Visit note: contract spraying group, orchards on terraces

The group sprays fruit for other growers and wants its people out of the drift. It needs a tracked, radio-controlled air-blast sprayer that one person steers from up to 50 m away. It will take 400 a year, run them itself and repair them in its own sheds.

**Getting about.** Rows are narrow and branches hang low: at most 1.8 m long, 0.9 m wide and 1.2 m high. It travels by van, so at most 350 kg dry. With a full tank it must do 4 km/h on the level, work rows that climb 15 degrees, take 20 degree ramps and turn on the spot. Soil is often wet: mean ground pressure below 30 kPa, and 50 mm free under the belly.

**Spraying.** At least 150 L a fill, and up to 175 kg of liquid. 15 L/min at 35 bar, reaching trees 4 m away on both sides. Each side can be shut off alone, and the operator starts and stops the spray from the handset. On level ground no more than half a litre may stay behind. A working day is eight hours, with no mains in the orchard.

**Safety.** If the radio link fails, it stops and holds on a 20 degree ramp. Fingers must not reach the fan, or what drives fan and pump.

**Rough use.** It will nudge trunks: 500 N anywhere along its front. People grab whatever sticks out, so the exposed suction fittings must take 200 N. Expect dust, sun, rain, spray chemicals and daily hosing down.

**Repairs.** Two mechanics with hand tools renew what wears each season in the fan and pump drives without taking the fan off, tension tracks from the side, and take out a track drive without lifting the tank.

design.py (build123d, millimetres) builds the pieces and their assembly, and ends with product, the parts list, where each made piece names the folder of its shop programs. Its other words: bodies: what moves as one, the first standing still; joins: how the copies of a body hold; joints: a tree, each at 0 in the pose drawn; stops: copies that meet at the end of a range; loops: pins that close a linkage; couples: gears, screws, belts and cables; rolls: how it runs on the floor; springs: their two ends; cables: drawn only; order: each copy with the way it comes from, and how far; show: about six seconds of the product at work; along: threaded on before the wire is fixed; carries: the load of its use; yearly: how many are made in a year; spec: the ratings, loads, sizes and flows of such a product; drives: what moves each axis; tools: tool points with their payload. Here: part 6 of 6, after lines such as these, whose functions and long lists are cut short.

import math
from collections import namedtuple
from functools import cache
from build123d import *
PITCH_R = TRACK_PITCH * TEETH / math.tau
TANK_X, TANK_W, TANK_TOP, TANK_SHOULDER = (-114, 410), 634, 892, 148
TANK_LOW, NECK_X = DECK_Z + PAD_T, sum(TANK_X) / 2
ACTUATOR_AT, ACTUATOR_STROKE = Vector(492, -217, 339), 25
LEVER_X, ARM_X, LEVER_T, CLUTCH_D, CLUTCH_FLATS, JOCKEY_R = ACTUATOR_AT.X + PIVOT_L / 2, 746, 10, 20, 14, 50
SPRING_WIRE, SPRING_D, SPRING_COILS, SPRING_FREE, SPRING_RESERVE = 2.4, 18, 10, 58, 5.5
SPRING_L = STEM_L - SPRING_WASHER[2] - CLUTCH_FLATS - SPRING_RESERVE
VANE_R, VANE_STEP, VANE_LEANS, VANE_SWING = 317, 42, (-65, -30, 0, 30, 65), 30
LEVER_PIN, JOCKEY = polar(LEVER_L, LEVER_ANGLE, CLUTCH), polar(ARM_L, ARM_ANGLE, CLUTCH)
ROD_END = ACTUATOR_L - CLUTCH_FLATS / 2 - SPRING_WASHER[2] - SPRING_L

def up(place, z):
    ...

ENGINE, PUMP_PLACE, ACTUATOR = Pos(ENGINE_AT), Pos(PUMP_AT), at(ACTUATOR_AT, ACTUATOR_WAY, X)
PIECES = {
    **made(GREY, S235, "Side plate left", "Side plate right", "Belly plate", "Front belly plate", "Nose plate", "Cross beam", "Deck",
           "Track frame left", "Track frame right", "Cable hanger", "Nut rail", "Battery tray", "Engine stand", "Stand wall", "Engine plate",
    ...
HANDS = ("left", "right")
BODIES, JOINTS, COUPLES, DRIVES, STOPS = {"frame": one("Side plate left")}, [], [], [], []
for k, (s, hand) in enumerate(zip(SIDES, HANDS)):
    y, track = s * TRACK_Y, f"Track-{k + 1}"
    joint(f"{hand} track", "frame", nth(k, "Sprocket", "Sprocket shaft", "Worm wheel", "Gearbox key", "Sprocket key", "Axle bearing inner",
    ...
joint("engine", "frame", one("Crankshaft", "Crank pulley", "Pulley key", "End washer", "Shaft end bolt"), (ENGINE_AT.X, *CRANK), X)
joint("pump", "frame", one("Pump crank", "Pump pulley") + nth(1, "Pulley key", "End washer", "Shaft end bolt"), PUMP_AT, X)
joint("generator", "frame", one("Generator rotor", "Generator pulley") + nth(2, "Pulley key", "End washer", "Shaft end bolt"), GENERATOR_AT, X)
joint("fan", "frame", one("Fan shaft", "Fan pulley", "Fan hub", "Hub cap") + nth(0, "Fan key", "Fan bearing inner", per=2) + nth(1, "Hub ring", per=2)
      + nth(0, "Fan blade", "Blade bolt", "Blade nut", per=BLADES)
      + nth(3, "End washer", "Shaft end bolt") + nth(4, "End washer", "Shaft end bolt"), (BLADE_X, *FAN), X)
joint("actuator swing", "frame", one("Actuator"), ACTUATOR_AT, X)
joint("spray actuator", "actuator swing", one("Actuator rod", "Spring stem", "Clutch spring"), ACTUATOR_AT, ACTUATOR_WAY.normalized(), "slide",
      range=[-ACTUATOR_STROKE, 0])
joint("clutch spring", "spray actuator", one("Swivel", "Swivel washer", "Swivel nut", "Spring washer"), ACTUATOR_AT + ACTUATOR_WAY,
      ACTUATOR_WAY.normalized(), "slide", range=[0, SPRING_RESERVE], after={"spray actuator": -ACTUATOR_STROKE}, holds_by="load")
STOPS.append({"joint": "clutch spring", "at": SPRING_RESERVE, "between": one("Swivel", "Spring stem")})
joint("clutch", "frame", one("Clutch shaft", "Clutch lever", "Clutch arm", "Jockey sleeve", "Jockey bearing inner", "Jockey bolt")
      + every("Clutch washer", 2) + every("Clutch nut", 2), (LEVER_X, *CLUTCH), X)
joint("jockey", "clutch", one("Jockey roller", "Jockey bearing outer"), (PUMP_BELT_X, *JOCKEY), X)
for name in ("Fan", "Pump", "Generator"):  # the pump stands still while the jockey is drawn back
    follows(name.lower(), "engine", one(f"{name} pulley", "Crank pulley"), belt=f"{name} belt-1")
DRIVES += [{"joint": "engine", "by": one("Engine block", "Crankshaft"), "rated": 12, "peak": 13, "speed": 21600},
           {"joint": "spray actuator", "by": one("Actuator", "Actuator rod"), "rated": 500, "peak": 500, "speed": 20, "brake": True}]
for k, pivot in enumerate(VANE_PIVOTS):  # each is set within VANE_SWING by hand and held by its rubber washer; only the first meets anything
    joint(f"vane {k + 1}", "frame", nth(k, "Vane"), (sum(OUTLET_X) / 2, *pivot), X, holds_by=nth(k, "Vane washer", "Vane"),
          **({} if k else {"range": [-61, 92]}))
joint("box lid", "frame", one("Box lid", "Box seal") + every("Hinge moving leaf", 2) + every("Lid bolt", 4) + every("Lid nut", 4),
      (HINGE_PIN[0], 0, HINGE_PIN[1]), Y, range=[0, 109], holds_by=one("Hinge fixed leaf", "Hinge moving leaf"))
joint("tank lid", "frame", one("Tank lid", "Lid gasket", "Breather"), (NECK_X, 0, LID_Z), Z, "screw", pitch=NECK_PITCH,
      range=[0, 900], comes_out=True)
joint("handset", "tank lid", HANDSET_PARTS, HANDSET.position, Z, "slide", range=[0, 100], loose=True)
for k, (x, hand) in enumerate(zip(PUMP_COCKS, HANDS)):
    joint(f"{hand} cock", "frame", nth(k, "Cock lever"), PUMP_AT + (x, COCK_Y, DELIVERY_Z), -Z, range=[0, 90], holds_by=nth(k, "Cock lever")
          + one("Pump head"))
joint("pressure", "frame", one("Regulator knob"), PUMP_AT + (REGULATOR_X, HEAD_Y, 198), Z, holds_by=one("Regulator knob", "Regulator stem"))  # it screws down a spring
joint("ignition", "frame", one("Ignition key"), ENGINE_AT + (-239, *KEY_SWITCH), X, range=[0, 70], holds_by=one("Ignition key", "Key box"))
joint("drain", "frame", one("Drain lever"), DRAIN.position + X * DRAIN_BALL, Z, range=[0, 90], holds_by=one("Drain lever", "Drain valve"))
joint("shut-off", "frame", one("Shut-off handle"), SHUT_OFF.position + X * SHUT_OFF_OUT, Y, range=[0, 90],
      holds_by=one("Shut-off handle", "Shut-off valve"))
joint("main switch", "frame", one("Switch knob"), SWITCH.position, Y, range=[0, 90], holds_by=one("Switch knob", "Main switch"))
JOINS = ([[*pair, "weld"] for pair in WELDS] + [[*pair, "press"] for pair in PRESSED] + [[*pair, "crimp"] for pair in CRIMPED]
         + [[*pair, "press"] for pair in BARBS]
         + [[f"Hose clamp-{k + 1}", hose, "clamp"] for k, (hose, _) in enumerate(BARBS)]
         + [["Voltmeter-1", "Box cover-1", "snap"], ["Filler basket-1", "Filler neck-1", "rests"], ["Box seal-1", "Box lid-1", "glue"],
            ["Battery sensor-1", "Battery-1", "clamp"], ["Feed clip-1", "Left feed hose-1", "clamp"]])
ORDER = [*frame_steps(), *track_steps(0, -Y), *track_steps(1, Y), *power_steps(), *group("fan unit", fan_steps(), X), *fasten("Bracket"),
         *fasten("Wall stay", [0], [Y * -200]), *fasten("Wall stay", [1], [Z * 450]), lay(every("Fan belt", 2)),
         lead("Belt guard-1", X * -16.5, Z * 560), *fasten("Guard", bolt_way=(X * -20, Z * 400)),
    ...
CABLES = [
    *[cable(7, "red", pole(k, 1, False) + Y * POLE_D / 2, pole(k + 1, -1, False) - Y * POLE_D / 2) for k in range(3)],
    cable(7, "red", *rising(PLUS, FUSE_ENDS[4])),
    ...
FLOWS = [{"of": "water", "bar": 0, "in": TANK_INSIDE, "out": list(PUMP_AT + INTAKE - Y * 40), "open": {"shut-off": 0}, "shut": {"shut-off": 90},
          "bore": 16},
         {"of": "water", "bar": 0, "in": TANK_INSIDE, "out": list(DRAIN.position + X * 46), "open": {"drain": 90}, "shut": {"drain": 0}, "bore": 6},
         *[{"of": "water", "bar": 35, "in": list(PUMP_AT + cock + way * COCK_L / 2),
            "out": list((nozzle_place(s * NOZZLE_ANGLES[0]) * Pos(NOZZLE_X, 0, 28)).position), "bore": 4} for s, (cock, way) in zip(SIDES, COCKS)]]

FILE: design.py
product = {
    "name": "Tracked radio-controlled orchard air-blast sprayer", "yearly": 400,
    "pieces": PIECES, "bodies": BODIES, "joins": JOINS, "joints": JOINTS, "stops": STOPS, "couples": COUPLES, "drives": DRIVES,
    "cables": CABLES, "order": ORDER,
    "loops": [{"between": ["clutch spring", "clutch"], "at": [LEVER_X, *LEVER_PIN], "axis": [1, 0, 0]}],
    "springs": [{"copy": "Clutch spring-1", "from": ["spray actuator", list(up(ACTUATOR, ROD_END).position)],
                 "to": ["clutch spring", list(up(ACTUATOR, ROD_END + SPRING_L).position)]}],
    "tools": [{"on": "Tank floor-1", "at": [NECK_X, 0, (TANK_LOW + TANK_TOP) / 2], "payload_kg": 175}],
    "carries": [{"on": ["Tank floor-1"], "newtons": 1720}],
    "rolls": {"along": [-1, 0, 0], "wheels": []},  # it runs on its tracks, which go round with the sprockets
    "show": [{"move": {"spray actuator": -ACTUATOR_STROKE, "clutch spring": SPRING_RESERVE, "vane 2": -VANE_SWING, "vane 4": VANE_SWING,
                       "main switch": 90, "ignition": 35, "left cock": 90, "right cock": 90}, "seconds": 1},
             {"move": {"engine": 720, "spray actuator": 0, "clutch spring": 0}, "seconds": 1},
             {"move": {"engine": 2520, "left track": 400, "right track": 400, "roll": round(math.radians(400) * PITCH_R)},
              "seconds": 2.5, "steady": True},
             {"move": {"engine": 3600, "left track": 700, "right track": 500, "roll": round(math.radians(600) * PITCH_R)}, "seconds": 1.5,
              "steady": True}],
    "spec": {"grams": 255000,
             "size": [1610, 775, 1045], "volts": 48, "flows": FLOWS,
             "loads": [*[{"joint": f"{hand} track", "newton_metres": 200} for hand in HANDS],
                       {"on": "Bumper bar-1", "newtons": 500, "way": [1, 0, 0]},
                       {"on": "Filter head-1", "newtons": 200, "way": [1, 0, 0]}, {"in": "Tank-1", "bar": 0.06}]}}  # the tank is vented, and bears only its own head
